**Charging actuator for a mobile charging robot**

**Who and why**
- Our robotics laboratory runs a fleet of small mobile robots. A host robot will drive up to them and recharge them.
- It needs a motorised charging head that finds another robot's contacts, presses on and holds.

**Volume and cost**
- 5 units a year, built by the laboratory.
- Materials and bought parts: about €2,000 a unit, no tooling.

**Performance**
- Push: 25 N straight ahead, held through a 4-hour charge.
- Docking: anywhere in a 45 mm circle. Searching: a 75 mm circle, 20 mm short of contact.
- The contact face stays square to the host; both poles touch a block pitched by up to 4°.
- Charging: 22 to 29.4 V, 18 A. Bare contacts stay dead until evenly seated.
- Small nudges must not break contact.
- With power off, the head can be pushed back by hand.

**Size and mass**
- 450 mm wide, 400 mm high, moving parts included.
- From the host's mounting face: 120 mm behind; 70 mm in front when parked.
- 1.6 kg with mounting bolts.

**Must fit**
- Host: two System 16 clamping bolts (16 mm), 364 mm apart; two M6 screws, 50 mm apart, 179 mm lower. 12 V for drives. One 17W2 D-sub socket with 20 A power contacts.
- Other robot: upright, convex block of 77 mm radius, its front 115 mm ahead of the mounting face. Two contact strips, 10 mm high and 10 mm apart, with steel above and below.

**Environment**
- Indoors, dry, 5 to 30 °C.

**Workshop and suppliers**
- Small lathe and mill, laser cutter, electronics bench, sheet-metal tools, and filament printers with a 250 × 210 mm bed. Outside firms offer machining, casting, plating, powder printing, springs, circuit boards and catalogue parts.

---

Sizes are in mm. The datum is the middle of the frame's front face, with y to the rear. The host's mounting face is at y 10.

**1. What the docking asks**

The contacts stand at y -105. The sensor pads beside a concave face for an R77 block reach about 37 ahead of its middle. To park within 70 of the mounting face, the head must therefore draw back by at least 82. The hard case is 25 N for four hours at the edge of the 45 circle. A hand must also be able to push the drives back, which rules out self-locking gears.

**2. Three limbs through a ring**

- Three stacked slides keep the face square, but two motors ride along, and ordinary lead screws don't push back.
- A folding arm needs extra joints to stay square. With its shoulder 100 off the push line, 25 N asks 2.5 N m of one joint.
- A delta keeps all motors on the frame, and its paired rods stop the head from turning. I invert it: the cranks swing behind an open ring and the rods push the head through it.

The cranks are 60 long and the rods 108 between ball centres. The servo axes lie 135 from the ring's axis, and the platform's joints 28. From parked (platform y 40) to docked (y -55) the head moves 95. The cranks go from 8° to 74° on the centre line, and to 87° at the edge of the docking circle. Their limit is 90°.

**3. Torque held for four hours**

On the centre line each limb takes a third of the push. Its rods carry 9.4 N at a 59 lever: 0.55 N m. At the edge of the docking circle the nearest limb's rods run almost straight ahead. With the head's weight they carry about 19 N: 19 × 0.059 = 1.1 N m.

Of a 12 V MX-64T smart servo's 6.0 N m stall torque I take a fifth, 1.2 N m, as lasting, and I limit its peak to 3.0 N m. Its 200:1 spur train can be driven back, and it has no brake. The crank sits straight on the horn. Its arm bends so that the tip lies in the plane of the horn's face, which keeps the overhang on the two output bearings short. At the limit, four M2.5 screws on a 22 circle take 3.0/(4 × 0.011) = 68 N each.

**4. Ball joints that lean far enough**

At the edge of the 75 circle a rod leans asin(41.5/108) = 23° sideways. Catalogue rod ends allow about 15°. I use bought 8 mm pivot balls in printed sockets, which give 38° and suit the cost aim. An O-ring behind each ball takes up play and wear.

Each pair of balls is screwed into an aluminium spacer, 6 × 25, inside a printed axle. Near the edge of the reach the rods' lever shrinks to about 23, so the torque limit can put 3.0/0.023 = 130 N on a limb. All on one ball, that bends the spacer by 130 × 20 = 2,600 N mm, or about 153 MPa, which 6061-T6 bears: it yields at about 275.

The rods are 6061 tube, 8 × 1. A 0.1 difference between two rods whose balls are 40 apart turns the head by about 0.14°, so all six are sawn against one stop and drilled in one jig.

**5. A frame wider than the printer**

The ring is 218 outside and 194 inside, too wide for the filament bed, so it is powder-printed in PA12. Making the wings in one piece with it would need a chamber nearly 400 wide. Three PLA wings therefore slide into forks in the ring and are pinned by two M3 screws each. If the side wings take all 25 N, each tongue sees about 4 MPa along its screw line.

The servos sit in cradles that straddle lugs on the ring. They switch off at 70 °C, where PLA is soft, so the cradles are ABS.

**6. Two poles on a pitched block**

The poles are 19.6 apart, so 4° of pitch sets one back by 19.6 × tan 4° = 1.4. A rigid pair would touch on one side only. Each pole slides 1.6 on two springs of 1.8 N/mm. It pushes with 8 N at first touch and 11 N half way in, 22 N for both.

Six magnets hold the head on the block's steel. I estimate 11 N together, to be tested.

A continuity check shows that a pole touches, but not how evenly. Two tactile arrays therefore stand on foam at ±50°, square to the block. The host closes the charging line only when both report an even load.

**7. Leads that follow the head**

- Two 2.5 mm² charging leads lose 18 × 0.007 = 0.13 V a metre each. They and the sensor cable pass through a slit grommet in the platform, and hang in a loop to a connector hood behind the bottom wing.
- That hood carries the 17W2 plug for the host.
- Three servo feeds, each fused at 3 A on the host, run behind the ring, the longer ones in open clips. A fourth lead links servos 1 and 3.

**8. Making**

- *Filament prints, PLA:* wings, hood, cranks, caps, axles, rod ends, platform, carrier halves, covers, magnet holders and board box. Each has a flat face for the bed; the main loads run along the layers where the shape allows.
- *Filament prints, ABS:* cradles.
- *Powder print:* ring.
- *Sawn and drilled:* rods.
- *Milled, tapped and nickel-plated:* two electrodes in 7075.
- *Laser-cut:* grommet, foam backings, rubber facings.
- *Ordered to drawing:* springs and the readout board.
- *Bought:* servos, pivot balls, spacers, O-rings, magnets, arrays, connectors and fasteners.

**9. Assembly and service**

1. Slide the wings into the ring and screw them. Melt in the inserts.
2. Screw each servo into its cradle, then the cradle to its lug.
3. Drop each ball stud through its rod end and screw it into its spacer. Clamp the axles into cranks and platform.
4. Screw the cranks to the centred horns. Plug in the servo leads.
5. Screw the magnets, in their holders, to the covers. Lay the board's nuts between the carrier halves, dowel these together and melt in their inserts. Fit springs, electrodes and covers; check that the poles slide and are insulated.
6. Add pads, board, box and platform.
7. Hang the head on one rod, then fit the other five.
8. Lay the cables, screw down the hood, mount the unit and set servo zeros and limits.

A rod comes off with four M2 screws, and a servo with its cradle.

**10. Check against the brief**

- 25 N for 4 hours: not shown. The worst edge asks 1.1 of 1.2 N m, under a tenth to spare on an estimated head weight. The head must be weighed; above 1.2, a stronger servo is needed. Servo heating and creep of the printed joints are to be tested.
- 45 docking and 75 searching circles: met. The crank limits allow about 53 and 86.
- Square face: met by the paired rods, within play and rod tolerance. 4° of pitch: travel suffices, 1.4 of 1.6, but the block then comes within 0.07 of a cover's edge, less than a print's tolerance. Covers and magnet walls must be set further back.
- 18 A at 22 to 29.4 V: met by connector (20 A) and leads; contact heating to be tested.
- Contacts dead until seated: the sensors and a switched line provide for it; the host's logic is to be tested.
- Nudges: to be tested.
- Pushed back unpowered: no brake or self-locking gear prevents it; the force is to be tested.
- Width and height: met, 392 of 450 and about 355 of 400 with the top crank swung out.
- Depth: met, about 90 of 120 behind and 58 of 70 in front.
- Mass: met at about 1.4 kg with bolts; close to 1.6 kg if all prints are solid, so their infill must be fixed.
- 12 V, host bolts, screws and plug: met.
- Other robot: sizes met, with an R77 face at y -105 and poles 10 high, 9.6 apart.
- 5 to 30 °C: met for sliding poles, with 0.35 play at each end; heat at the servos to be tested. The PLA cranks on their horns must become ABS too, unless the horns prove cool enough.
- Volume of 5 a year: suits the processes; no piece needs tooling.
- €2,000: not costed; the parts list has to be priced. Printed pieces, pivot balls, cranks straight on the horns and two like carrier halves serve it.

Weak spots:

- The reach is a dome that narrows with depth, so the host must park well.
- Near the edge of the reach, the torque limit can bend a crank's cap to about 48 MPa, close to what PLA bears; the cap must be thickened or the limit lowered there, and this is to be tested.
- Stops on the cranks would cut the sideways reach, so there are none. An unpowered head can be pushed back through the pose where the rods lie flat. The servos therefore start at a sixth of their torque limit, and a head that has gone through is pulled back by hand. This stays open until a rear stop for the platform is designed.
- The 25 N is a push. Hung as a weight on the docked head, it would ask about 2.4 N m of the top servo, twice its lasting torque. At the worst pose I estimate 4.2 N m, which the limited servo can't hold.

design.py (build123d, millimetres) builds the pieces and their assembly, and ends with product, the parts list, where each made piece names the folder of its shop programs. Its other words: bodies: what moves as one, the first standing still; joins: how the copies of a body hold; joints: a tree, each at 0 in the pose drawn; stops: copies that meet at the end of a range; loops: pins that close a linkage; springs: their two ends; cables: drawn only; order: each copy with the way it comes from, and how far; show: about six seconds of the product at work; stands: false if it is held, hung or bolted down; mounted: what a wall, door or bench holds; part_of: the larger machine; carries: the load of its use; yearly: how many are made in a year; spec: the ratings, loads, sizes and flows of such a product; drives: what moves each axis; tools: tool points with their payload. Part 1 of 2:

FILE: design.py
"""Inverted delta charging actuator: three servos on an upright ring push a two-pole contact head through it."""
import math

from build123d import *


# ---------------------------------------------------------------- sizes
# Frame. Ring coordinates: origin in the middle of the ring's front face, +y to the rear.
RING_R, RING_BORE_R, RING_T = 109, 97, 10
LAP = 5                                     # a wing's tongue lies behind so much of the ring
STRAP_Y, STRAP_BEVELS = 15, (3, 4)          # straps behind the tongues: their back, inner and outer bevel
STRAPS = ((-14, 50), (130, 194), (240, 300))   # from and to, degrees above +x
FIT = 0.2                                   # play of a printed fit
LEAD = 0.4                                  # lead-in chamfer
SCREW_R = 103                               # circle of the wing screws
SIDE_SCREWS, FOOT_SCREWS = (1, 21), (-79, -101)   # degrees above +x
WING_START, WING_END, WING_Z, WING_H, WING_CORNER, WING_EDGE = 76, 196, 28, 72, 10, 0.6
CELL_W, CELL_PITCH, CELL_SKIN, CELL_RIM, CELL_BOSS = 10, 13, 1.6, 7, 20   # a wing is a box of closed cells, which the printer bridges
BOLT_X, BOLT_HOLE, BOLT_HEAD = 182, 16.5, (12, 22)   # takes the clamping bolt of a System 16 fixture
FOOT_W, FOOT_END, FOOT_HOLE_X, FOOT_HOLE_Z = 73, 164, 25, -151
RING_Z = FOOT_END                           # height of the ring's axis
LEFT_CLIPS, RIGHT_CLIPS = (231, 206), (310, 326)        # hold a lead down where it passes under a lower crank
CLIP_ANGLES, CLIP_R = (42, 62, 140, *LEFT_CLIPS, *RIGHT_CLIPS), 102   # open clips for the servo bus
CLIP_W, CLIP_T, CLIP_ROOM, CLIP_GAP = 4, 1.2, (5.2, 2), 1.2
CLEAR = {2: 2.3, 2.5: 2.8, 3: 3.4}          # clearance holes
HEAD_ROOM = {2: 4.2, 2.5: 4.9, 3: 6.2}      # counterbores
NUT = {2: (4, 1.6), 2.5: (5, 2), 3: (5.5, 2.4)}   # ISO 4032: across flats, height
LOCK_NUT_H, NUT_POCKET = 4, 5.7             # ISO 10511 M3; pocket of an M3 nut, across flats
INSERT_D, INSERT_L = 4, 4                   # M3 heat-set insert: hole, length
DRILL_POINT = 0.3                           # height of a drill's point, in diameters
LAYER = 0.2                                 # of the prints

# Limb coordinates: those of the ring, turned about y until the limb is at the top.
LIMBS = (0, -120, 120)
AXIS_Y, AXIS_Z = 24, 135                    # servo axis
SERVO_X = -27                               # middle of the servo case
CRANK, LINK, PLATFORM_R = 60, 108, 28       # between joint centres
TIP_X = -4                                  # middle of the crank's tip
BALL_X, BALL_D, NECK_D = 20, 8, 3.5
CRANK_OUT, CRANK_IN = -40, 90               # travel of a crank, from pointing straight back
POSE = Vector(3, 32, -7)                    # middle of the platform
REAR_Y, FEEL_Y, DOCK_Y = 40, -35, -55       # of the platform: the controller's rear limit, searching, docked

# Servo: Dynamixel MX-64, 40.2 x 61.1 x 41, as the maker specifies it. Servo coordinates: x along the output axis.
CASE_W, CASE_TOP, CASE_END, FLANGE_X = 40.2, 13, -48.1, 17
COVER_W, COVER_X, COVER_END = 29.4, 20.5, -41
HORN_D, HORN_X, HORN_T, HORN_PCD, HORN_BOSS_D = 28, 23, 3.5, 22, 10
ROW_Z, ROW_Y, END_Y, END_Z, SERVO_THREAD = 17.3, (8, -14, -36), -45.3, 11, 2.5
NUT_X = 15                                  # seat of the nuts in the flanges
SOCKET_Y, SOCKET_Z, SOCKET_DEPTH = -13, 4.9, 6
ALL_HOLES = [(y, s * ROW_Z) for y in ROW_Y for s in (1, -1)] + [(END_Y, s * END_Z) for s in (1, -1)]
CHEEK_HOLES = [h for h in ALL_HOLES if h[0] < 0]
HORN_SIDE = [h for h in ALL_HOLES if h[0] in (ROW_Y[1], END_Y)]
BACK_SIDE = [h for h in ALL_HOLES if h[0] in ROW_Y[1:]]

# Cradle
CHEEK, CHEEK_H, CHEEK_FRONT, CHEEK_REAR, CHEEK_SINK, ARCH_Y, WINDOW_Y = 5, 42, -25, 21, 2.5, 17, 13
BACK_CHEEK = 6.4                            # from the servo's flange; thicker, as ABS is weaker between its layers
CRADLE_X, CRADLE_W = SERVO_X - FLANGE_X - BACK_CHEEK, BACK_CHEEK + 2 * FLANGE_X + CHEEK
LUG_X, LUG_W, LUG_TOP = -25, 40, 111.4      # lug of the ring
LUG_KEY = (6, 3)                            # key of the cradle in a notch of the lug: wide, deep
CHEEK_STEP, CHEEK_LEAD = 28, 1              # where the back cheek begins to guide the servo; lead-in of both cheeks
CRADLE_FOOT, FOOT_FRONT, CRADLE_NUT_Y, CRADLE_SEAT_Y = 102, -13, 13, -3
CRADLE_SCREWS = [(x, 107) for x in (-35.5, -12.5)]

# Crank: origin on the horn's face, y toward the tip.
HUB_R, HUB_X, HORN_SEAT = 15, 6.6, 3.4
BOSS_R, BOSS_W, EAR_SPAN, EAR_W, EAR_T, CAP_T, EAR_SCREW = 7.5, 16, 33, 14, 5, 4, 12.5   # split boss at the tip
CRANK_TIP_X = TIP_X - SERVO_X - HORN_X
SPLIT = 0.2                                 # each half of a clamp stands back so far
HORN_TAPS = [(HORN_PCD / 2 * math.cos(a), HORN_PCD / 2 * math.sin(a)) for a in (k * math.pi / 4 for k in range(8))]
HORN_SCREWS = HORN_TAPS[::2]

# Cross axle, its core and the ball studs
CORE_D, CORE_L = 6, 25                      # round M4 spacer
WAIST_D, WAIST_X, COLLAR_D, COLLAR_X, AXLE_END, AXLE_TIP_D = 8, 4.25, 11.5, 10, CORE_L / 2, 8.4
STUD_THREAD, STUD_L, FLANGE_D, FLANGE_T, TIP_CHAMFER = 4, 10, 7, 1, 0.5
STUD_SEAT = BALL_X - AXLE_END
CROWN, NECK_R = 3.6, 0.5                    # flat on the ball, fillets of its neck
KEY_AF, KEY_DEPTH = 2.5, 2.5                # hexagon socket in the ball

# Link. Rod end: origin in the ball, z along the link, x away from the stud.
ROD_D, ROD_X = 8, 7
ROD_WALL, ROD_START, ROD_HOLE = 1, 8, 2.1
END_L, END_W, END_T, END_TOE, END_HEEL = 24, 12, 11, 5.8, 8
END_INNER, END_OUTER = ROD_X - END_W / 2, ROD_X + END_W / 2
NOSE_R = (5.2, 9)                           # cone round the socket's mouth
SEAT_ANGLE, THROAT_X, MOUTH_X = 20, -1.7, -2.3   # conical seat of the ball
O_RING, O_RING_X, PLUNGER_X = (5, 1.5), 3.25, 3.8   # the cap presses the ball into its seat through an O-ring
PIN_Z, PIN_SINK, PIN_NUT_SINK, PIN_THREAD = (13.5, 20), 1, 1.2, 2

# Platform
PLATE_T, ARM_W, ARM_ROOT, WINDOW_D = 11, 12, 19, 14
PAD_SCREW, PAD_L, PAD_T, PAD_SEAT = 7, 23, 6.6, 4
STRUT_X, STRUT_D, STRUT_SINK = 17, 8, 6     # struts to the board box
GROMMET_T, GROMMET_SEAT, GROMMET_LIP, GROMMET_R, GROMMET_SLIT = 5, 8, 1.2, 3, 0.15   # grips the head's cables in the window
HEAD_AT = Vector(0, -27, 6)

# Head: origin in the middle of the carrier's back.
FACE_R, FACE_Y = 77, -100                   # the convex block of the robot to be charged, when docked
SETBACK = 1                                 # of the plastic, so that only electrodes and sensors touch
BODY_X, POCKET_X, BODY_CORNER = 52.5, 49, 3
SHELF, ELECTRODE_T, LID_T = 4.6, 10, 5
ELECTRODE_CORNER = 1
POLE_PLAY = 0.35                            # at each end of an electrode: it still slides in a pocket that has shrunk and is cold
POLE_Z = SHELF + FIT + ELECTRODE_T / 2      # middle of an electrode, which slides between shelf and lid
HALF_H = SHELF + ELECTRODE_T + 2 * FIT
LID_Z = HALF_H + LID_T
BACK_WALL, BACK_WALL_X, GROOVE, GROOVE_X = 2, 41, 4, 46
HOLE_Y, INNER_X, OUTER_X, SINK = -8.5, 20, 38, 3.2
COVER_HOLE = 3.6                            # ISO 273 coarse, for the M3 screws that go into the carrier's inserts
SLEEVE_D, BOSS_D, BOSS_DEPTH = 6, 8, 8.5    # round the through bolts and the inserts
POLE_TRAVEL = 1.6                           # of an electrode; it is half way in when docked
STOP_X, STOP_Y, STOP_HOLE, PILOT_H = 39, -24, 10, 1.4   # pins that stop an electrode both ways and locate its cover
STOP_D = STOP_HOLE - POLE_TRAVEL
PILOT_SLOT = 1.2                            # a cover's slot is so much longer than wide, along the line of the two pins
DOWEL_D, DOWEL_L = 3, 10                    # between the carrier's halves
ELECTRODE_BACK, NOTCH_X, NOTCH_Y, NOTCH_R = 1, 41.5, -16, 5.5   # back of an electrode, between its two guide ears
SPRING_X, SPRING_D, SPRING_WIRE, SPRING_COILS, SPRING_FREE = 28, 6, 0.7, 8, 20   # 1.8 N/mm: 8 N on a pole at first touch, 11 N docked
SPRING_SEAT, SPRING_GUIDE_Y = 3, -13        # hole in the electrode, front of the channel in the carrier
SPRING_L = SPRING_SEAT - NOTCH_Y - BACK_WALL + POLE_TRAVEL / 2
TERMINAL_X, TERMINAL_DEPTH = 45, 9
TRAP_Y = -4.5                               # nuts of the strut screws
POST_W, POST_FRONT, POST_BACK, POST_TOP, POST_SCREW_Y = 11, -11.5, -2, 40.6, -7.5
BAR_T, BAR_END, BAR_SCREW_Y, ARM_END, ARM_Z = 5.6, 1, 7, 12, 28
MAGNET, MAGNET_ANGLES = (20, 3, 4), (-26, 0, 26)
HOLDER_L, HOLDER_T, HOLDER_H, HOLDER_WALL, HOLDER_SCREW = 30, 4, 6.5, 1.5, 12.3
WALL_SETBACK, HOLDER_SINK = 1.5, 0.6        # of the magnets' walls, and of the screw heads in them: both clear a pitched block, and one at the poles' stops
SEAT_ROOT, SEAT_T = 22, 5
FACING_T, FILM_T, BACKING_T = 0.5, 0.2, 3
PAD_ANGLE, PAD_PROUD = 50, 0.6              # each pad faces the block squarely, and the docked block squeezes it by so much: about 3 N, and 8 N at the poles' stops
SEAT_BACK = FACING_T + FILM_T + BACKING_T - PAD_PROUD
FILM_W, FILM_H, FACING_W, FACING_H, PAD_CORNER = 25, 29, 24, 26, 0.5
TAB_W, TAB_TOP, TAB_LAP = 6, 20, 3
PRONG_ROOT, PRONG_ANGLE, PRONG_L, PRONG_W, PRONG_T, PRONG_SLOT = (53, -17), -45, 41, 9, 5, 2.5
PRONG_HEEL = 8.6                            # a prong thickens toward its root
END_ANGLE = math.degrees(math.asin(POCKET_X / FACE_R))

# Readout board and its box
BOARD_W, BOARD_H, BOARD_T, BOARD_CORNER, BOARD_HOLE = 56, 30, 1.6, 1, 3.2
BOARD_Y, BOARD_BOSS_D = 5, 6.5
BOX_W, BOX_H, BOX_D, BOX_WALL = 60.4, 34.4, 9, 1.6
FPC_X, FPC_SIZE, FPC_TOP, FPC_SLOT = 15, (13.6, 5.6, 2), 13.5, 3.5
PORT_Y, PORT_SIZE, PORT_DEPTH = -HEAD_AT.Z, (10.8, 4.3, 4.2), 3   # sensor socket, in line with the platform's window

# Tails of the arrays, and the points that they pass
TAIL_W, TAIL_GAP = 6, 1.4
TAIL_TIP_W, TAIL_TIP_T = 10.5, 0.3          # with its stiffener, for a Hirose FH12 socket of 20 ways
LEFT_TAIL = [(-60, -49, 26), (-70, -45, 28), (-74, -37, 27), (-62, -28, 28), (-46, -20, 30), (-32, -10, 35), (-20, -1, 35), (-16, 4, 28)]
RIGHT_TAIL = [(60, -49, 27), (64, -37, 30), (58, -23, 28), (48, -12, 27), (36, -4, 30), (24, 1, 33), (17, 4, 28)]

# Base connector, on the back of the bottom wing, and cables
HOOD_X, HOOD_Z, HOOD_W, HOOD_L, HOOD_H, HOOD_WALL = 6, -127, 26, 57, 20, 2
DSUB_PITCH, POWER_PIN = 47.04, 14.5         # D-sub shell size B, IEC 60807
DSUB_REAR, DSUB_CUTOUT, DSUB_HOLE, DSUB_PANEL = (10.7, 41.3), (11.4, 42), 3.2, 3
LANE = 7                                    # between the head's cables where they leave the hood
HOOD_SCREWS, HOOD_SEAT = [(s * 8.5, s * DSUB_PITCH / 2) for s in (1, -1)], 4
POWER_D, SIGNAL_D, BUS_D = 3.6, 4, 1.5
BEND_R, RELIEF_EDGE = 3.5 * SIGNAL_D, 1.5   # of the head's cables where they leave the hood; the strap's edge stands back so far there
SQUEEZE = 0.88                              # share of its diameter that a gripped cable keeps
HEAD_CABLES = ((POWER_D, 30, 1), (SIGNAL_D, 150, 0), (POWER_D, -90, -1))   # plus, sensors, minus: diameter, angle in the grommet, lane
BUS_EXITS = ((-7.5, 1), (-0.5, 1), (0, -1))  # place and end of the hood for the leads to servos 1, 2 and 3
SLACK_LOOP = [(13, 78, -24), (28, 96, -54), (34, 86, -86), (16, 55, -100)]

X, Y, Z = Vector(1, 0, 0), Vector(0, 1, 0), Vector(0, 0, 1)
UP = (Align.CENTER, Align.CENTER, Align.MIN)


# ---------------------------------------------------------------- features
def at(point, z, x=None):
    """A place at a point, with its z (and x) axis along the given ways."""
    return Plane(Vector(point), x_dir=x, z_dir=z).location


def polar(r, angle, y=0):
    return Vector(r * math.cos(math.radians(angle)), y, r * math.sin(math.radians(angle)))


def block(x, y, z, mode=Mode.ADD):
    """A box between two values of each of x, y and z."""
    with Locations((min(x), min(y), min(z))):
        Box(*(abs(b - a) for a, b in (x, y, z)), align=Align.MIN, mode=mode)


def pin(point, along, d, length):
    with Locations(at(point, along)):
        Cylinder(d / 2, length, align=UP)


def bore(point, along, d, depth, lead=0):
    with Locations(at(point, along)):
        Cylinder(d / 2, depth, align=UP, mode=Mode.SUBTRACT)
        if lead:
            Cone(d / 2 + lead, d / 2, lead, align=UP, mode=Mode.SUBTRACT)


def screw_hole(seat, along, d, depth, above=0):
    """A clearance hole from the head's seat on, and room for the head above it."""
    bore(seat, along, CLEAR[d], depth)
    if above:
        bore(seat, -along, HEAD_ROOM[d], above)


def hexagon(point, along, corner, flats, depth):
    with BuildSketch(Plane(Vector(point), x_dir=corner, z_dir=along)) as outline:
        RegularPolygon(flats / 2, 6, major_radius=False)
    extrude(outline.sketch, depth, dir=along, mode=Mode.SUBTRACT)


def nut_pocket(seat, along, corner, depth):
    hexagon(seat, along, corner, NUT_POCKET, depth)


def bridged_roof(seat, along, across, d, wide):
    """Two steps of one layer each, so that a pocket that opens onto the printer's bed gets its roof without support."""
    for length, layers in ((wide, 1), (CLEAR[d], 2)):
        with Locations(at(seat, along, across)):
            Box(length, CLEAR[d], layers * LAYER, align=UP, mode=Mode.SUBTRACT)


def insert_hole(point, along, depth=INSERT_L + 1.5):
    bore(point, along, INSERT_D, depth)


def radial(angle):
    """A plane through the ring's axis: x outward, y to the rear."""
    return Plane((0, 0, 0), x_dir=polar(1, angle), z_dir=polar(1, angle).cross(Y))


def axle_seat(place):
    """The seat of a cross axle along the x of a place: it grips the waist and takes the shoulders."""
    x, r, wide, plane = WAIST_X - FIT / 2, WAIST_D / 2, COLLAR_D / 2 + FIT, Plane(place)
    side = [(x, r), (x + wide - r, wide), (COLLAR_X, wide), (COLLAR_X, 0)]
    with BuildSketch(plane) as profile:
        Polygon(*[(-u, v) for u, v in side], *side[::-1], align=None)
    revolve(profile.sketch, Axis(plane.origin, plane.x_dir), mode=Mode.SUBTRACT)


def on_face(angle):
    """A place on the head's contact face: x along the arc, y into the head."""
    return Pos(0, FACE_Y) * Rot(0, 0, -angle) * Pos(0, FACE_R)


def head_outline():
    end = (on_face(END_ANGLE) * Pos(0, SETBACK)).position
    corner = end.Y + (BODY_X - end.X) / math.tan(math.radians(END_ANGLE))
    with BuildSketch() as outline:
        with BuildLine():
            Polyline((end.X, end.Y), (BODY_X, corner), (BODY_X, 0), (-BODY_X, 0), (-BODY_X, corner), (-end.X, end.Y))
            ThreePointArc((-end.X, end.Y), (0, FACE_Y + FACE_R + SETBACK), (end.X, end.Y))
        make_face()
        fillet(outline.vertices().group_by(Axis.Y)[-1], BODY_CORNER)
    return outline.sketch


# ---------------------------------------------------------------- frame
WING_SCREWS = [polar(SCREW_R, a) for a in (*SIDE_SCREWS, *(180 - a for a in SIDE_SCREWS), *FOOT_SCREWS)]
WING_SEAT_Y, WING_NUT_Y = 2, STRAP_Y - NUT[3][1]
KEY_X = sum(x for x, _ in CRADLE_SCREWS) / 2


def ring_back(angle):
    return STRAP_Y if any((angle - start) % 360 < end - start for start, end in STRAPS) else RING_T


def make_ring():
    with BuildPart() as ring:
        with BuildSketch(Plane.XZ) as outline:
            Circle(RING_R)
            for limb in LIMBS:
                with Locations(Rot(0, 0, -limb) * Pos(LUG_X, LUG_TOP)):
                    Rectangle(LUG_W, 25, align=(Align.CENTER, Align.MAX))
            fillet([v for e in outline.edges().filter_by(GeomType.LINE) for v in e.vertices() if Vector(v).length < RING_R + 1], 2)
            Circle(RING_BORE_R, mode=Mode.SUBTRACT)
        extrude(amount=-STRAP_Y)
        # a strap bridges each wing's tongue, so that the ring holds it as a fork and keeps its section there
        (inner, outer), high, far = STRAP_BEVELS, STRAP_Y - RING_T, RING_R + 20
        with BuildSketch():
            Polygon((RING_BORE_R + inner, STRAP_Y), (RING_BORE_R + inner - high, STRAP_Y), (RING_BORE_R + inner - high, RING_T), align=None)
            Polygon((RING_R - outer, STRAP_Y), (RING_R - outer + high, RING_T), (far, RING_T), (far, STRAP_Y), align=None)
        revolve(axis=Axis.Y, mode=Mode.SUBTRACT)
        for (_, end), (start, _) in zip(STRAPS, STRAPS[1:] + STRAPS[:1]):  # between the straps, whose ends run out at 45 degrees
            with BuildSketch(radial(end)):
                Polygon((RING_BORE_R - 5, RING_T), (far, RING_T), (far, STRAP_Y), (RING_BORE_R - 5, STRAP_Y), align=None)
            revolve(axis=Axis((0, 0, 0), -Y), revolution_arc=(start - end) % 360, mode=Mode.SUBTRACT)
            for angle in (end, start):
                with BuildSketch(Plane(polar(SCREW_R, angle, RING_T), x_dir=Y, z_dir=polar(1, angle))):
                    Polygon((0, 0), (RING_T, -RING_T), (RING_T, RING_T), align=None)
                extrude(amount=RING_T, both=True, mode=Mode.SUBTRACT)
        block((-WING_END, WING_END), (LAP, RING_T + FIT), (WING_Z - WING_H / 2 - FIT, WING_Z + WING_H / 2 + FIT), Mode.SUBTRACT)
        block((-FOOT_W / 2 - FIT, FOOT_W / 2 + FIT), (LAP, RING_T + FIT), (-FOOT_END, 0), Mode.SUBTRACT)
        # the bottom strap is hollowed where the head's cables bend away from the hood
        side = LANE + POWER_D / 2 + LEAD
        bore((HOOD_X - side, RING_T + SIGNAL_D / 2 + BEND_R, HOOD_Z + HOOD_W / 2), X, 2 * BEND_R + SIGNAL_D, 2 * side)
        block((HOOD_X - side, HOOD_X + side), (RING_T, STRAP_Y), (-RING_R, RELIEF_EDGE - RING_R), Mode.SUBTRACT)
        for p in WING_SCREWS:
            screw_hole(p + Y * WING_SEAT_Y, Y, 3, STRAP_Y, WING_SEAT_Y)
            nut_pocket(p + Y * WING_NUT_Y, Y, p.cross(Y), NUT[3][1])
        for limb in LIMBS:
            with Locations(Rot(0, limb, 0)):  # room for the cradle's foot, and the notch for its key
                block((CRADLE_X - FIT, CRADLE_X + CRADLE_W), (RING_T, STRAP_Y), (CRADLE_FOOT - FIT, LUG_TOP), Mode.SUBTRACT)
                block((KEY_X - (LUG_KEY[0] + FIT) / 2, KEY_X + (LUG_KEY[0] + FIT) / 2), (0, RING_T), (LUG_TOP - LUG_KEY[1] - FIT, LUG_TOP), Mode.SUBTRACT)
            for x, z in CRADLE_SCREWS:
                bore(Vector(x, 0, z).rotate(Axis.Y, limb), Y, CLEAR[3], RING_T, LEAD)
        # clips on the back, open to the outside: the wires of a finished lead snap in under the barb
        root, tip = CLIP_R - CLIP_ROOM[0] / 2, CLIP_R + CLIP_ROOM[0] / 2
        for angle in CLIP_ANGLES:
            roof = ring_back(angle) + CLIP_ROOM[1]
            with BuildSketch(radial(angle)):
                Polygon((root - CLIP_T, RING_T), (root, RING_T), (root, roof), (tip - LEAD, roof), (tip + LEAD, ring_back(angle) + CLIP_GAP), (tip + CLIP_T, roof),
                        (tip + CLIP_T, roof + CLIP_T), (root - CLIP_T, roof + CLIP_T), align=None)
            extrude(amount=CLIP_W / 2, both=True)
    return ring.part


def wing_root(screws):
    """The tongue that slides into a fork of the ring; two screws pin it there."""
    bore((0, 0, 0), Y, 2 * (RING_R + FIT), LAP)
    bore((0, LAP, 0), Y, 2 * RING_BORE_R, RING_T, LEAD)
    bore((0, RING_T, 0), -Y, 2 * RING_BORE_R, RING_T, LEAD)
    for p in screws:
        bore(p + Y * LAP, Y, CLEAR[3], RING_T - LAP)


def wing_cells(middle, length, count, turn, bosses):
    """Hollows a wing, and leaves it solid at its root and round its bolts"""
    with BuildSketch(Plane.XZ.offset(-CELL_SKIN)) as cells:
        with Locations(Pos(*middle) * Rot(0, 0, turn)):
            with GridLocations(0, CELL_PITCH, 1, count):
                Rectangle(length, CELL_W)
        Circle(RING_R + CELL_RIM, mode=Mode.SUBTRACT)
        for centre in bosses:
            with Locations(centre):
                Circle(CELL_BOSS, mode=Mode.SUBTRACT)
    extrude(cells.sketch, RING_T - 2 * CELL_SKIN, dir=Y, mode=Mode.SUBTRACT)


def side_wing():
    with BuildSketch(Plane.XZ) as outline:
        with Locations((WING_START, WING_Z)):
            Rectangle(WING_END - WING_START, WING_H, align=(Align.MIN, Align.CENTER))
        fillet(outline.vertices().group_by(Axis.X)[-1], WING_CORNER)
    plate = extrude(outline.sketch, RING_T, dir=Y)
    chamfer(plate.edges().group_by(Axis.Y)[0], WING_EDGE)
    wing_root(WING_SCREWS[:2])
    bore((BOLT_X, 0, WING_Z), Y, BOLT_HOLE, RING_T, LEAD)
    wing_cells(((WING_START + WING_END) / 2, WING_Z), WING_END - WING_START - 2 * CELL_RIM, 5, 0, [(BOLT_X, WING_Z)])


def make_right_wing():
    with BuildPart() as wing:
        side_wing()
    return wing.part


def make_left_wing():
    with BuildPart() as wing:
        side_wing()
        mirror(about=Plane.YZ, mode=Mode.REPLACE)
    return wing.part


def make_bottom_wing():
    with BuildPart() as wing:
        with BuildSketch(Plane.XZ) as outline:
            Rectangle(FOOT_W, FOOT_END, align=(Align.CENTER, Align.MAX))
            fillet(outline.vertices().group_by(Axis.Y)[0], WING_CORNER)
        extrude(amount=-RING_T)
        chamfer(wing.edges().group_by(Axis.Y)[0], WING_EDGE)
        wing_root(WING_SCREWS[4:])
        wing_cells((0, -(RING_R + FOOT_END) / 2), FOOT_END - RING_R - CELL_RIM, 2, 90, [])
        for s in (1, -1):  # for ISO 4762 M6 into the host's frame
            bore((s * FOOT_HOLE_X, 0, FOOT_HOLE_Z), Y, 6.6, RING_T)
            bore((s * FOOT_HOLE_X, 0, FOOT_HOLE_Z), Y, 12, 6)
        for x, y in HOOD_SCREWS:  # inserts for the connector's hood
            insert_hole((HOOD_X - y, RING_T, HOOD_Z - x), -Y)
    return wing.part


CHEEK_SEAT = FLANGE_X + CHEEK - CHEEK_SINK  # seat of the servo screws, from the middle of the case


def make_cradle():
    """Straddles a lug of the ring; the servo slides in from the rear, between the cheeks, and lies against the one on the horn's side."""
    top, low, floor = AXIS_Z + CHEEK_H / 2, AXIS_Z - CHEEK_H / 2, AXIS_Z - CASE_W / 2 - FIT
    back, horn, rear = SERVO_X - FLANGE_X, SERVO_X + FLANGE_X, ARCH_Y + CHEEK_H
    window, sill = (AXIS_Z - COVER_W / 2 - FIT, AXIS_Z + COVER_W / 2 + FIT), AXIS_Y + COVER_END - FIT
    with BuildPart() as cradle:
        with BuildSketch(Plane.YZ.offset(CRADLE_X)):
            with BuildLine():
                arch = CenterArc((ARCH_Y, AXIS_Z), CHEEK_H / 2, -45, 135)
                Polyline(arch @ 1, (CHEEK_FRONT, top), (CHEEK_FRONT, low), (FOOT_FRONT, low), (-6, CRADLE_FOOT), (RING_T + 4, CRADLE_FOOT), arch @ 0)
            make_face()
        extrude(amount=CRADLE_W)
        with BuildSketch(Plane.XZ.offset(-CHEEK_FRONT)) as front:
            with Locations((CRADLE_X, CRADLE_FOOT)):
                Rectangle(CRADLE_W, 60, align=Align.MIN)
            fillet(front.vertices().group_by(Axis.Y)[0], 6)
        extrude(amount=CHEEK_FRONT - rear, mode=Mode.INTERSECT)
        # slot for the lug, with a lead-in and a key; the back cheek shuts its end
        with BuildSketch(Plane.YZ.offset(LUG_X - LUG_W / 2 - FIT)):
            side = [(RING_T / 2 + FIT / 2 + LEAD, CRADLE_FOOT), (RING_T / 2 + FIT / 2, CRADLE_FOOT + LEAD), (RING_T / 2 + FIT / 2, LUG_TOP)]
            Polygon(*[(RING_T / 2 + y, z) for y, z in side], *[(RING_T / 2 - y, z) for y, z in side[::-1]], align=None)
        extrude(amount=CRADLE_W, mode=Mode.SUBTRACT)
        with BuildSketch(Plane.XZ.offset(FIT / 2)) as key:
            with Locations((KEY_X, LUG_TOP)):
                Rectangle(*LUG_KEY, align=(Align.CENTER, Align.MAX))
            chamfer(key.vertices().group_by(Axis.Y)[0], LEAD)
        extrude(amount=-RING_T - FIT)
        block((back - FIT, horn), (CHEEK_FRONT, rear), (floor, top), Mode.SUBTRACT)
        block((back - FIT, horn), (CHEEK_FRONT, FOOT_FRONT), (low, top), Mode.SUBTRACT)
        with BuildSketch(Plane.XY.offset(floor)):  # lead-ins for the servo's flanges
            Polygon((horn, CHEEK_REAR - 2 * CHEEK_LEAD), (horn + CHEEK_LEAD, CHEEK_REAR), (horn, CHEEK_REAR), align=None)
            Polygon((back - FIT, CHEEK_STEP - 2 * CHEEK_LEAD), (back - FIT, CHEEK_STEP), (back - FIT - CHEEK_LEAD, CHEEK_STEP), align=None)
        extrude(amount=CHEEK_H, mode=Mode.SUBTRACT)
        # horn cheek: a fork that stops short of the crank
        block((horn, horn + CHEEK), (sill, rear), window, Mode.SUBTRACT)
        block((back, horn + CHEEK), (CHEEK_REAR, rear), (CRADLE_FOOT, top), Mode.SUBTRACT)
        # back cheek: a window for the plugs, and a way in for the servo's cover
        block((CRADLE_X, back), (sill, WINDOW_Y), window, Mode.SUBTRACT)
        bore((back, WINDOW_Y, AXIS_Z), -X, COVER_W + 2 * FIT, BACK_CHEEK)
        block((SERVO_X - COVER_X - FIT, back), (0, rear), window, Mode.SUBTRACT)
        block((SERVO_X - COVER_X - FIT, back), (CHEEK_STEP, rear), (low, top), Mode.SUBTRACT)
        for side in (1, -1):
            for y, z in CHEEK_HOLES:
                seat = Vector(SERVO_X + side * CHEEK_SEAT, AXIS_Y + y, AXIS_Z + z)
                screw_hole(seat, -X * side, SERVO_THREAD, CHEEK - CHEEK_SINK, BACK_CHEEK)
                if y != END_Y:  # in the rails, the counterbores open into the window
                    r = HEAD_ROOM[SERVO_THREAD] / 2
                    block((seat.X, seat.X + side * BACK_CHEEK), (seat.Y - r, seat.Y + r), (AXIS_Z, seat.Z), Mode.SUBTRACT)
        for x, z in CRADLE_SCREWS:
            screw_hole((x, CRADLE_SEAT_Y, z), Y, 3, 30, 15)
            nut_pocket((x, CRADLE_NUT_Y, z), Y, X, 15)
    return cradle.part


def make_hood():
    """Carries the base connector and squeezes its cables against the wing."""
    with BuildPart() as hood:
        with BuildSketch():
            RectangleRounded(HOOD_W, HOOD_L, 3)
        extrude(amount=HOOD_H)
        with BuildSketch():
            RectangleRounded(HOOD_W - 2 * HOOD_WALL, 36, 1)
        extrude(amount=HOOD_H - HOOD_WALL, mode=Mode.SUBTRACT)
        Box(*DSUB_CUTOUT, HOOD_H, align=UP, mode=Mode.SUBTRACT)  # panel cut-out of a D-sub, shell size B
        for x, y in HOOD_SCREWS:
            bore((0, y, HOOD_H), -Z, DSUB_HOLE, DSUB_PANEL)
            nut_pocket((0, y, HOOD_H - DSUB_PANEL), -Z, X, HOOD_H)
            screw_hole((x, y, HOOD_SEAT), -Z, 3, HOOD_SEAT, HOOD_H)
            bridged_roof((x, y, HOOD_SEAT), -Z, X, 3, HEAD_ROOM[3] - 0.6)
        for d, _, lane in HEAD_CABLES:
            block((-HOOD_W, 0), (-lane * LANE - d / 2, -lane * LANE + d / 2), (0, LAYER * round(SQUEEZE * d / LAYER)), Mode.SUBTRACT)
        for x, end in BUS_EXITS:
            block((x - 1.75 * BUS_D, x + 1.75 * BUS_D), (0, end * HOOD_L), (0, BUS_D - LAYER / 2), Mode.SUBTRACT)
    return hood.part


# ---------------------------------------------------------------- limb
def make_crank():
    joint = CRANK - SPLIT
    with BuildPart() as crank:
        with BuildSketch(Plane.YZ.offset(-10)):
            lean = math.degrees(math.asin((HUB_R - BOSS_R) / CRANK))
            with BuildLine():
                hub = CenterArc((0, 0), HUB_R, 90 - lean, 180 + 2 * lean)
                Polyline(hub @ 1, (joint, -BOSS_R), (joint, BOSS_R), hub @ 0)
            make_face()
        extrude(amount=20)
        # seen from the edge, the arm bends in from the hub to the middle of the tip
        with BuildSketch():
            with BuildLine():
                inner = Spline((0, 38), (CRANK_TIP_X - 4, joint), tangents=((0, 1), (-0.3, 1)))
                outer = Spline((HUB_X, HUB_R), (CRANK_TIP_X + 3.5, joint), tangents=((0, 1), (0, 1)))
                Polyline(inner @ 0, (0, -20), (HUB_X, -20), outer @ 0)
                Line(inner @ 1, outer @ 1)
            make_face()
        extrude(amount=20, both=True, mode=Mode.INTERSECT)
        pin((CRANK_TIP_X - BOSS_W / 2, CRANK, 0), X, 2 * BOSS_R, BOSS_W)
        with BuildSketch(Plane((CRANK_TIP_X, joint, 0), x_dir=X, z_dir=Y)):
            RectangleRounded(EAR_W, EAR_SPAN, 2)
        extrude(amount=-EAR_T)
        block((-20, 20), (joint, CRANK + 20), (-20, 20), Mode.SUBTRACT)
        axle_seat(Pos(CRANK_TIP_X, CRANK, 0))
        for s in (1, -1):
            bore((CRANK_TIP_X, joint, s * EAR_SCREW), -Y, CLEAR[3], EAR_T)
            nut_pocket((CRANK_TIP_X, joint - EAR_T + NUT[3][1], s * EAR_SCREW), -Y, X, NUT[3][1])
        bore((0, 0, 0), X, HORN_BOSS_D + FIT, 2.6, LEAD)  # pilot on the horn's boss
        for y, z in HORN_SCREWS:  # four of the Dynamixel MX-64 horn's 8 x M2.5 on 22
            screw_hole((HORN_SEAT, y, z), -X, SERVO_THREAD, HORN_SEAT, HUB_X)
    return crank.part


def make_crank_cap():
    """Origin in the axle's middle."""
    with BuildPart() as cap:
        pin((-BOSS_W / 2, 0, 0), X, 2 * BOSS_R, BOSS_W)
        block((-20, 20), (-20, SPLIT), (-20, 20), Mode.SUBTRACT)
        with BuildSketch(Plane((0, SPLIT, 0), x_dir=X, z_dir=Y)):
            RectangleRounded(EAR_W, EAR_SPAN, 2)
        extrude(amount=CAP_T)
        axle_seat(Pos(0, 0, 0))
        for s in (1, -1):
            bore((0, SPLIT + CAP_T, s * EAR_SCREW), -Y, CLEAR[3], CAP_T, LEAD)
    return cap.part


def make_axle():
    """A sleeve on a metal core, which takes the bending; the collars of two ball studs hold it there."""
    shoulder = WAIST_X + (COLLAR_D - WAIST_D) / 2
    side = [(WAIST_D / 2, WAIST_X), (COLLAR_D / 2, shoulder), (COLLAR_D / 2, COLLAR_X), (AXLE_TIP_D / 2, AXLE_END), (0, AXLE_END)]
    with BuildPart() as axle:
        with BuildSketch(Plane.XZ):
            Polygon(*[(r, -z) for r, z in side[::-1]], *side, align=None)
        revolve(axis=Axis.Z)
        bore(Z * AXLE_END, -Z, CORE_D + FIT / 2, CORE_L, LEAD / 2)
    return axle.part


def rod_end_half(side):
    """What a rod end (side -1) and its cap (side 1) share: the outline, half the rod's seat, and the holes of the two screws that clamp them on the rod."""
    with BuildSketch(Plane.XZ) as outline:
        Polygon((MOUTH_X, -END_TOE), (END_OUTER, -END_TOE), (END_OUTER, END_L), (MOUTH_X, END_L), align=None)
        fillet(outline.vertices().group_by(Axis.X)[-1].sort_by(Axis.Y)[0], END_HEEL)
    extrude(outline.sketch, END_T / 2, both=True)
    block((ROD_X + side * SPLIT, ROD_X - side * END_W), (-END_T, END_T), (-END_L, END_L), Mode.SUBTRACT)
    bore((ROD_X, 0, END_L), -Z, ROD_D, END_L - ROD_START, LEAD)
    for z in PIN_Z:
        screw_hole((END_OUTER - PIN_SINK, 0, z), -X, PIN_THREAD, END_W, PIN_SINK)


def make_rod_end():
    """A closed socket. The stud drops in from the cap's side, thread first, until its ball lies in the cone."""
    socket, slope = (BALL_D + FIT) / 2, math.tan(math.radians(SEAT_ANGLE))
    waist = BALL_D / 2 / math.cos(math.radians(SEAT_ANGLE))
    throat = waist + THROAT_X * slope
    with BuildPart() as end:
        rod_end_half(-1)
        with BuildSketch():  # the nose is a cone, to clear the axle as the link leans
            Polygon((MOUTH_X, NOSE_R[0]), (END_INNER, NOSE_R[1]), (END_INNER, 2 * END_L), (MOUTH_X, 2 * END_L), align=None)
        revolve(axis=Axis.X, mode=Mode.SUBTRACT)
        with BuildSketch():  # bore with its lead-in, seat and mouth
            Polygon((ROD_X - SPLIT, 0), (ROD_X - SPLIT, socket + LEAD), (ROD_X - SPLIT - LEAD, socket), ((socket - waist) / slope, socket),
                    (THROAT_X, throat), (MOUTH_X, throat + 0.5), (MOUTH_X, 0), align=None)
        revolve(axis=Axis.X, mode=Mode.SUBTRACT)
        for z in PIN_Z:
            hexagon((END_INNER, 0, z), X, Z, NUT[PIN_THREAD][0] + FIT / 2, PIN_NUT_SINK)
    return end.part


def make_rod_end_cap():
    """Its plunger shuts the socket and squeezes the O-ring onto the ball, which takes up play and wear."""
    with BuildPart() as cap:
        rod_end_half(1)
        pin((ROD_X + SPLIT, 0, 0), -X, BALL_D, ROD_X + SPLIT - PLUNGER_X)
        chamfer(cap.edges().group_by(Axis.X)[0], LEAD)
        bore((PLUNGER_X, 0, 0), X, BALL_D / 2, LEAD)  # clears the ball
    return cap.part


ROD_L = LINK - 2 * ROD_START
ROD_HOLES = [z - ROD_START for z in PIN_Z] + [ROD_L + ROD_START - z for z in PIN_Z]


def make_rod():
    """The screws of its two ends pass through its cross holes."""
    with BuildPart() as rod:
        with BuildSketch():
            Circle(ROD_D / 2)
            Circle(ROD_D / 2 - ROD_WALL, mode=Mode.SUBTRACT)
        extrude(amount=ROD_L)
        for z in ROD_HOLES:
            bore((ROD_D / 2, 0, z), -X, ROD_HOLE, ROD_D)
    return rod.part


# ---------------------------------------------------------------- head
PLATFORM_NUT_Y = PLATE_T - LOCK_NUT_H
BAR_SEAT = POST_TOP - 3


def make_platform():
    top = HEAD_AT.Z + POST_TOP
    with BuildPart() as platform:
        with BuildSketch(Plane.XZ.offset(-SPLIT)):
            roots = [Vector(s * ARM_W / 2, ARM_ROOT).rotate(Axis.Z, 120 * k) for k in range(3) for s in (1, -1)]
            Polygon(*roots, align=None)
            with PolarLocations(PLATFORM_R - 2, 3, start_angle=90):
                SlotOverall(PAD_L + 4, ARM_W)
            with Locations((0, PLATFORM_R)):
                Rectangle(ARM_W, top - PLATFORM_R, align=(Align.CENTER, Align.MIN))
            with Locations((0, HEAD_AT.Z)):
                SlotCenterToCenter(2 * STRUT_X, STRUT_D + 1)
            Circle(WINDOW_D / 2 - GROMMET_LIP, mode=Mode.SUBTRACT)
        extrude(amount=SPLIT - PLATE_T)
        bore((0, SPLIT, 0), Y, WINDOW_D, GROMMET_SEAT - SPLIT, LEAD)
        # the bar that reaches forward to the head's post
        block((-POST_W / 2, POST_W / 2), (HEAD_AT.Y + BAR_END + FIT, SPLIT), (top - BAR_T, top))
        fillet(platform.edges().filter_by(Axis.X).group_by(Axis.Z)[-1].sort_by(Axis.Y)[-1], 2)
        screw_hole(HEAD_AT + (0, BAR_SCREW_Y, BAR_SEAT), -Z, 3, BAR_T, 3)
        for s in (1, -1):
            pin((s * STRUT_X, SPLIT, HEAD_AT.Z), -Y, STRUT_D, SPLIT - HEAD_AT.Y - BOX_D)
            screw_hole((s * STRUT_X, PLATE_T - STRUT_SINK, HEAD_AT.Z), -Y, 3, 30, STRUT_SINK)
            bridged_roof((s * STRUT_X, PLATE_T - STRUT_SINK, HEAD_AT.Z), -Y, X, 3, HEAD_ROOM[3] - 0.6)
        for limb in LIMBS:
            axle_seat(Rot(0, limb, 0) * Pos(0, 0, PLATFORM_R))
            for s in (1, -1):
                p = Vector(0, 0, PLATFORM_R + s * PAD_SCREW).rotate(Axis.Y, limb)
                bore(p, Y, CLEAR[3], PLATE_T)
                nut_pocket(p + Y * PLATFORM_NUT_Y, Y, p.cross(Y), LOCK_NUT_H)
                bridged_roof(p + Y * PLATFORM_NUT_Y, -Y, p, 3, NUT_POCKET)
    return platform.part


GROMMET_D = WINDOW_D + 0.4


def make_grommet():
    """Slit, so that it goes over finished cables; a pull on them seats it on the window's lip."""
    with BuildPart() as grommet:
        with BuildSketch():
            Circle(GROMMET_D / 2)
            for d, angle, _ in HEAD_CABLES:
                with Locations(Rot(0, 0, angle) * Pos(GROMMET_R, 0)):
                    Circle(SQUEEZE * d / 2, mode=Mode.SUBTRACT)
                    Rectangle(WINDOW_D, GROMMET_SLIT, align=(Align.MIN, Align.CENTER), mode=Mode.SUBTRACT)
        extrude(amount=GROMMET_T)
    return grommet.part


def make_platform_cap():
    """Origin in the axle's middle."""
    with BuildPart() as cap:
        with BuildSketch(Plane.XZ.offset(SPLIT)):
            SlotOverall(PAD_L, ARM_W, rotation=90)
        extrude(amount=PAD_T - SPLIT)
        axle_seat(Pos(0, 0, 0))
        for s in (1, -1):
            screw_hole((0, -PAD_SEAT, s * PAD_SCREW), Y, 3, PAD_SEAT, PAD_T)
            bridged_roof((0, -PAD_SEAT, s * PAD_SCREW), Y, X, 3, HEAD_ROOM[3] - 0.6)
    return cap.part


def prong():
    """Origin on top of its root; it points along x."""
    with BuildPart() as finger:
        with BuildSketch():
            with Locations((PRONG_L / 2 - 3, 0)):
                RectangleRounded(PRONG_L + 6, PRONG_W, 2.5)
            with Locations((PRONG_L / 2 + 1.5, 0)):
                SlotOverall(PRONG_L - 10, PRONG_SLOT, mode=Mode.SUBTRACT)
        extrude(amount=-PRONG_HEEL)
        with BuildSketch(Plane.XZ):
            Polygon((6, -PRONG_HEEL), (PRONG_L, -PRONG_HEEL), (PRONG_L, -PRONG_T), (PRONG_L - 6, -PRONG_T), align=None)
        extrude(amount=PRONG_W, both=True, mode=Mode.SUBTRACT)
    return finger.part


def make_carrier_half():
    """One of two like halves: it guides an electrode, and has half of each sensor seat and two prongs that guide the tails."""
    outline, finger = head_outline(), prong()
    with BuildPart() as half:
        extrude(outline, HALF_H, dir=Z)
        with BuildSketch() as seats:
            with Locations(on_face(PAD_ANGLE) * Pos(-SEAT_ROOT, SEAT_BACK)):
                Rectangle(SEAT_ROOT + FILM_W / 2, SEAT_T, align=Align.MIN)
            fillet(seats.vertices().sort_by(Axis.X)[-1], 3)
            mirror(about=Plane.YZ)
        extrude(amount=HALF_H)
        for s in (1, -1):
            with Locations(Pos(s * PRONG_ROOT[0], PRONG_ROOT[1], HALF_H) * Rot(0, 0, 90 - s * (90 - PRONG_ANGLE))):
                add(finger)
        block((-POCKET_X, POCKET_X), (-50, -BACK_WALL), (SHELF, HALF_H), Mode.SUBTRACT)
        for s in (1, -1):
            block((s * BACK_WALL_X, s * POCKET_X), (-BACK_WALL, 0), (SHELF, HALF_H), Mode.SUBTRACT)
        with BuildSketch():  # the groove that keeps the poles apart
            with Locations((0, FACE_Y)):
                Circle(FACE_R + GROOVE)
            Rectangle(2 * GROOVE_X, 100, mode=Mode.INTERSECT)
        extrude(amount=SHELF, mode=Mode.SUBTRACT)
        # behind the electrode: bosses for the covers' screws, and a channel for each spring
        block((-BOSS_D / 2, BOSS_D / 2), (POST_SCREW_Y - BOSS_D / 2, -BACK_WALL), (SHELF, HALF_H))
        insert_hole((0, POST_SCREW_Y, HALF_H), -Z, BOSS_DEPTH)
        channel = SPRING_D / 2 + FIT
        for s in (1, -1):
            block((s * (INNER_X - BOSS_D / 2), s * (OUTER_X - 2)), (SPRING_GUIDE_Y, -BACK_WALL), (SHELF, HALF_H))
            block((s * SPRING_X - channel, s * SPRING_X + channel), (SPRING_GUIDE_Y, -BACK_WALL), (POLE_Z - channel, HALF_H), Mode.SUBTRACT)
            insert_hole((s * INNER_X, HOLE_Y, HALF_H), -Z, BOSS_DEPTH)
            pin((s * OUTER_X, HOLE_Y, SHELF), Z, SLEEVE_D, HALF_H - SHELF)
            bore((s * OUTER_X, HOLE_Y, 0), Z, CLEAR[3], HALF_H)
            pin((s * STOP_X, STOP_Y, SHELF), Z, STOP_D, HALF_H + PILOT_H - SHELF)
            chamfer(half.edges(Select.LAST).group_by(Axis.Z)[-1], LEAD)
            bore((s * STOP_X, STOP_Y, 0), Z, DOWEL_D + FIT / 2, DOWEL_L / 2 + LEAD, LEAD)
            pin((s * STRUT_X, 0, 0), Y, BOARD_BOSS_D, BOARD_Y)
            bore((s * STRUT_X, BOARD_Y, 0), -Y, CLEAR[3], BOARD_Y + 11)
            nut_pocket((s * STRUT_X, TRAP_Y, 0), -Y, X, NUT[3][1] + FIT)
        block((-BODY_X, BODY_X), (-1, 10), (-10, 0), Mode.SUBTRACT)
    return half.part


ELECTRODE_X = POCKET_X - POLE_PLAY
TERMINAL = (TERMINAL_X, ELECTRODE_BACK, ELECTRODE_T / 2)
SPRING_SEATS = [(s * SPRING_X, NOTCH_Y, ELECTRODE_T / 2) for s in (1, -1)]


def electrode_outline():
    with BuildSketch() as outline:
        with Locations((0, ELECTRODE_BACK)):
            Rectangle(2 * ELECTRODE_X, 50, align=(Align.CENTER, Align.MAX))
        with Locations((0, FACE_Y)):
            Circle(FACE_R, mode=Mode.SUBTRACT)
        with Locations((0, NOTCH_Y)):
            RectangleRounded(2 * NOTCH_X, 50, NOTCH_R, align=(Align.CENTER, Align.MIN), mode=Mode.SUBTRACT)
        fillet([v for v in outline.vertices() if not NOTCH_Y - 1 < v.Y < ELECTRODE_BACK - 1], ELECTRODE_CORNER)
    return outline.sketch


def make_electrode():
    """It floats on two springs, so that both poles touch a block that is pitched by up to 4 degrees."""
    outline = electrode_outline()
    with BuildPart() as electrode:
        extrude(outline, ELECTRODE_T, dir=Z)
        for s in (1, -1):
            bore((s * STOP_X, STOP_Y, 0), Z, STOP_HOLE, ELECTRODE_T)
        for seat in SPRING_SEATS:
            bore(seat, -Y, SPRING_D + FIT, SPRING_SEAT)
            with Locations(at(Vector(seat) - Y * SPRING_SEAT, -Y)):
                Cone((SPRING_D + FIT) / 2, 0, DRILL_POINT * (SPRING_D + FIT), align=UP, mode=Mode.SUBTRACT)
        bore(TERMINAL, -Y, 3, TERMINAL_DEPTH)
        bore(TERMINAL, -Y, 2.5, TERMINAL_DEPTH + 2)
    return electrode.part


def make_pole_spring():
    """At its fitted length"""
    with BuildPart() as spring:
        with BuildSketch():
            Circle(SPRING_D / 2)
            Circle(SPRING_D / 2 - SPRING_WIRE, mode=Mode.SUBTRACT)
        extrude(amount=SPRING_L)
    return spring.part


HOLDER_Z = LID_Z + HOLDER_H / 2

def cover_plate():
    """What lid and base plate share: the outline, three walls for the magnets, two screws, and a pocket and a slot for the carrier's pins."""
    extrude(Pos(0, 0, HALF_H) * head_outline(), LID_T, dir=Z)
    for angle in MAGNET_ANGLES:
        wall = on_face(angle) * Pos(0, WALL_SETBACK)
        with Locations(wall * Pos(0, HOLDER_WALL / 2, LID_Z)):
            Box(HOLDER_L, HOLDER_WALL, HOLDER_H, align=UP)
        for s in (1, -1):
            with Locations(wall * at((s * HOLDER_SCREW, 0, HOLDER_Z), Y)):
                Cylinder(CLEAR[2] / 2, HOLDER_WALL, align=UP, mode=Mode.SUBTRACT)
                Cylinder(HEAD_ROOM[2] / 2, HOLDER_SINK, align=UP, mode=Mode.SUBTRACT)
    for s in (1, -1):
        bore((s * INNER_X, HOLE_Y, LID_Z), -Z, COVER_HOLE, LID_T)
        bore((s * INNER_X, HOLE_Y, LID_Z), -Z, HEAD_ROOM[3], SINK)
    # one pin locates the cover; the other only keeps it from turning, in a slot that takes up the prints' shrinkage
    wide, deep = STOP_D + FIT, PILOT_H + LEAD
    bore((STOP_X, STOP_Y, HALF_H), Z, wide, deep, LEAD)
    for grow, depth, taper in ((0, deep, 0), (2 * LEAD, LEAD, 45)):
        with BuildSketch(Plane.XY.offset(HALF_H)) as slot:
            with Locations((-STOP_X, STOP_Y)):
                SlotCenterToCenter(PILOT_SLOT, wide + grow)
        extrude(slot.sketch, depth, dir=Z, taper=taper, mode=Mode.SUBTRACT)


def make_lid():
    with BuildPart() as lid:
        cover_plate()
        with BuildSketch(Plane.YZ):
            Polygon((POST_FRONT, LID_Z), (POST_BACK, LID_Z), (POST_BACK, ARM_Z - 6), (POST_BACK + 6, ARM_Z), (ARM_END, ARM_Z), (ARM_END, POST_TOP - BAR_T),
                    (BAR_END, POST_TOP - BAR_T), (BAR_END, POST_TOP), (POST_FRONT, POST_TOP), align=None)
        extrude(amount=POST_W / 2, both=True)
        chamfer(lid.edges().filter_by(Axis.Z).filter_by(lambda e: abs(e.center().Y - POST_FRONT) < 0.01), 1)
        screw_hole((0, POST_SCREW_Y, BAR_SEAT), -Z, 3, 30, 3)
        bore((0, BAR_SCREW_Y, POST_TOP - BAR_T), -Z, INSERT_D, POST_TOP - BAR_T - ARM_Z + 1)
        for s in (1, -1):
            screw_hole((s * OUTER_X, HOLE_Y, LID_Z - SINK), -Z, 3, LID_T, SINK)
    return lid.part


def make_base_plate():
    with BuildPart() as plate:
        cover_plate()
        for s in (1, -1):
            bore((s * OUTER_X, HOLE_Y, HALF_H), Z, CLEAR[3], LID_T)
            nut_pocket((s * OUTER_X, HOLE_Y, LID_Z - NUT[3][1]), Z, X, NUT[3][1])
    return plate.part


def make_magnet_holder():
    """Shuts a magnet in against its wall. Origin in the middle of its open face."""
    with BuildPart() as holder:
        with BuildSketch():
            Rectangle(HOLDER_L, HOLDER_T, align=(Align.CENTER, Align.MIN))
        extrude(amount=HOLDER_H / 2, both=True)
        chamfer(holder.edges().filter_by(Axis.Z).group_by(Axis.Y)[-1], LEAD)
        Box(MAGNET[0] + FIT, MAGNET[1], MAGNET[2] + FIT, align=(Align.CENTER, Align.MIN, Align.CENTER), mode=Mode.SUBTRACT)
        for s in (1, -1):
            bore((s * HOLDER_SCREW, 0, 0), Y, CLEAR[2], HOLDER_T)
    return holder.part


def pad(wide, high, thick):
    with BuildPart() as sheet:
        with BuildSketch():
            RectangleRounded(wide, high, PAD_CORNER)
        extrude(amount=thick)
    return sheet.part


def make_sensor_backing():
    """Soft polyurethane foam, 12 kPa at a quarter of its thickness: it lets the array bed on the block"""
    return pad(FILM_W, FILM_H, BACKING_T)


def make_sensor_facing():
    return pad(FACING_W, FACING_H, FACING_T)


def make_board():
    with BuildPart() as board:
        with BuildSketch():
            RectangleRounded(BOARD_W, BOARD_H, BOARD_CORNER)
            with Locations((STRUT_X, 0), (-STRUT_X, 0)):
                Circle(BOARD_HOLE / 2, mode=Mode.SUBTRACT)
        extrude(amount=BOARD_T)
    return board.part


def make_board_box():
    """Open at the top for the tails, and at the front, where the carrier shuts it."""
    behind = BOARD_Y + BOARD_T
    with BuildPart() as box:
        block((-BOX_W / 2, BOX_W / 2), (FIT, BOX_D), (-BOX_H / 2, BOX_H / 2))
        chamfer(box.edges().filter_by(Axis.Z).group_by(Axis.Y)[-1], 1.4)
        block((BOX_WALL - BOX_W / 2, BOX_W / 2 - BOX_WALL), (0, BOX_D - BOX_WALL), (BOX_WALL - BOX_H / 2, BOX_H), Mode.SUBTRACT)
        block((-PORT_SIZE[0] / 2 - 1, PORT_SIZE[0] / 2 + 1), (0, BOX_D), (PORT_Y - 4, PORT_Y + 4), Mode.SUBTRACT)
        for s in (1, -1):
            pin((s * STRUT_X, behind, 0), Y, BOARD_BOSS_D, BOX_D - behind)
            bore((s * STRUT_X, BOX_D, 0), -Y, CLEAR[3], BOX_D, LEAD)
    return box.part


# ---------------------------------------------------------------- bought parts
def make_screw(d, length, pan=False):
    """ISO 4762, or ISO 7045 with its cross recess."""
    wide, high = {2: (4, 1.6), 3: (5.6, 2.4)}[d] if pan else {2.5: (4.5, 2.5), 3: (5.5, 3)}[d]
    with BuildPart() as screw:
        Cylinder(wide / 2, high, align=UP)
        if pan:
            fillet(screw.edges().group_by(Axis.Z)[-1], high / 2)
            for x, y in ((0.5, 0.12), (0.12, 0.5)):
                block((-x * d, x * d), (-y * d, y * d), (high / 2, high), Mode.SUBTRACT)
        else:
            chamfer(screw.edges().group_by(Axis.Z)[-1], d / 12)
            hexagon((0, 0, high), -Z, X, d - 0.5, 0.55 * high)
        pin((0, 0, 0), -Z, d, length)
        chamfer(screw.edges().group_by(Axis.Z)[0], 0.12 * d)
    return screw.part


def make_nut(d, lock=False):
    """ISO 4032, or ISO 10511 with its nylon ring."""
    with BuildPart() as nut:
        with BuildSketch():
            RegularPolygon(NUT[d][0] / 2, 6, major_radius=False)
            Circle(d / 2, mode=Mode.SUBTRACT)
        extrude(amount=NUT[d][1])
        if lock:
            pin((0, 0, 0), Z, 5.2, LOCK_NUT_H)
            fillet(nut.edges().group_by(Axis.Z)[-1], 0.6)
            bore((0, 0, 0), Z, d, LOCK_NUT_H)
    return nut.part


WASHER_T, POST_STUD = 0.5, 8


def make_spring_washer():
    with BuildPart() as washer:
        pin((0, 0, 0), Z, 7, WASHER_T)
        bore((0, 0, 0), Z, 3.2, WASHER_T)
    return washer.part


def make_jack_post():
    with BuildPart() as post:
        with BuildSketch():
            RegularPolygon(2.4, 6, major_radius=False)
        extrude(amount=5)
        bore((0, 0, 5), -Z, 2.85, 4)
        pin((0, 0, 0), -Z, 3, POST_STUD)
    return post.part


def make_insert():
    with BuildPart() as insert:
        pin((0, 0, 0), -Z, INSERT_D, INSERT_L)
        bore((0, 0, 0), -Z, 3, INSERT_L)
    return insert.part


def make_dowel():
    with BuildPart() as dowel:
        pin((0, 0, 0), Z, DOWEL_D, DOWEL_L)
        chamfer(dowel.edges().filter_by(GeomType.CIRCLE), 0.3)
    return dowel.part


def make_o_ring():
    with BuildPart() as o_ring:
        Torus(sum(O_RING) / 2, O_RING[1] / 2)
    return o_ring.part


def make_axle_core():
    with BuildPart() as core:
        Cylinder(CORE_D / 2, CORE_L)
        Cylinder(STUD_THREAD / 2, CORE_L, mode=Mode.SUBTRACT)
    return core.part


def make_ball_stud():
    """A steel pivot ball, as sold for the suspension of model cars. Origin in the ball; the thread points to -z."""
    r, neck, seat, tip = BALL_D / 2, NECK_D / 2, -STUD_SEAT, -STUD_SEAT - STUD_L
    root, crown = (neck, -math.sqrt(r * r - neck * neck)), (math.sqrt(r * r - CROWN * CROWN), CROWN)
    with BuildPart() as stud:
        with BuildSketch(Plane.XZ) as profile:
            with BuildLine():
                ThreePointArc(crown, (r, 0), root)
                Polyline(root, (neck, seat + FLANGE_T), (FLANGE_D / 2, seat + FLANGE_T), (FLANGE_D / 2, seat), (STUD_THREAD / 2, seat),
                         (STUD_THREAD / 2, tip + TIP_CHAMFER), (STUD_THREAD / 2 - TIP_CHAMFER, tip), (0, tip), (0, CROWN), crown)
            make_face()
            fillet([v for v in profile.vertices() if abs(v.X - neck) < 0.001], NECK_R)
        revolve(axis=Axis.Z)
        hexagon((0, 0, CROWN), -Z, X, KEY_AF, KEY_DEPTH)
    return stud.part


def make_servo_case():
    """Coreless motor, 200:1 steel spur train, two output bearings, magnetic encoder and driver are inside."""
    waist, slot = ROW_Z - 1.2, NUT[SERVO_THREAD][0] / 2 + 0.05
    with BuildPart() as case:
        block((-FLANGE_X, FLANGE_X), (CASE_END + 1, CASE_TOP), (-waist, waist))
        chamfer(case.edges().filter_by(Axis.X), 2)
        with BuildSketch(Plane.YZ) as cover:
            with Locations((COVER_END, 0)):
                Rectangle(CASE_TOP - COVER_END, COVER_W, align=(Align.MIN, Align.CENTER))
            chamfer(cover.vertices().group_by(Axis.X)[-1], 3)
        extrude(amount=COVER_X, both=True)
        for s in (1, -1):
            with BuildSketch(Plane.YZ.offset(s * FLANGE_X)):
                with Locations((CASE_END, 0)):
                    RectangleRounded(CASE_TOP - CASE_END, CASE_W, 2.5, align=(Align.MIN, Align.CENTER))
            extrude(amount=-s * 5)
            for y, z in ALL_HOLES:  # each flange hole has a slot for its nut
                bore((s * FLANGE_X, y, z), -X * s, SERVO_THREAD + 0.2, 6.5)
                way_in = [(CASE_END, y + 3), (z - slot, z + slot)] if y == END_Y else [(y - slot, y + slot), (z - math.copysign(3, z), 2 * z)]
                block((s * NUT_X, s * (NUT_X - 2.2)), *way_in, Mode.SUBTRACT)
        for s in (1, -1):  # two keyed sockets for the bus
            block((-COVER_X, SOCKET_DEPTH - COVER_X), (SOCKET_Y - 2.1, SOCKET_Y + 2.1), (s * SOCKET_Z - 4.5, s * SOCKET_Z + 4.5), Mode.SUBTRACT)
            block((-COVER_X, SOCKET_DEPTH - COVER_X), (SOCKET_Y, SOCKET_Y + 3), (s * SOCKET_Z - 1, s * SOCKET_Z + 1), Mode.SUBTRACT)
        bore((HORN_X, 0, 0), -X, HORN_D + 0.2, HORN_T + 0.1)
        bore((HORN_X, 0, 0), -X, 8.06, 14)
        bore((-COVER_X, 0, 0), X, 8, 2)
    return case.part


def make_servo_horn():
    """The splined output shaft, its horn and the centre screw."""
    with BuildPart() as horn:
        pin((HORN_X, 0, 0), -X, HORN_D, HORN_T)
        pin((HORN_X, 0, 0), -X, 8, 13.9)
        pin((HORN_X, 0, 0), X, HORN_BOSS_D, 2)
        for y, z in HORN_TAPS:
            bore((HORN_X, y, z), -X, SERVO_THREAD, HORN_T)
    return horn.part


def make_servo_plug():
    """Three ways at 2.5, keyed. It stands on the floor of its socket."""
    with BuildPart() as plug:
        Box(8.8, 4, 8, align=UP)
        block((-0.9, 0.9), (0, 2.8), (0, 7))
    return plug.part
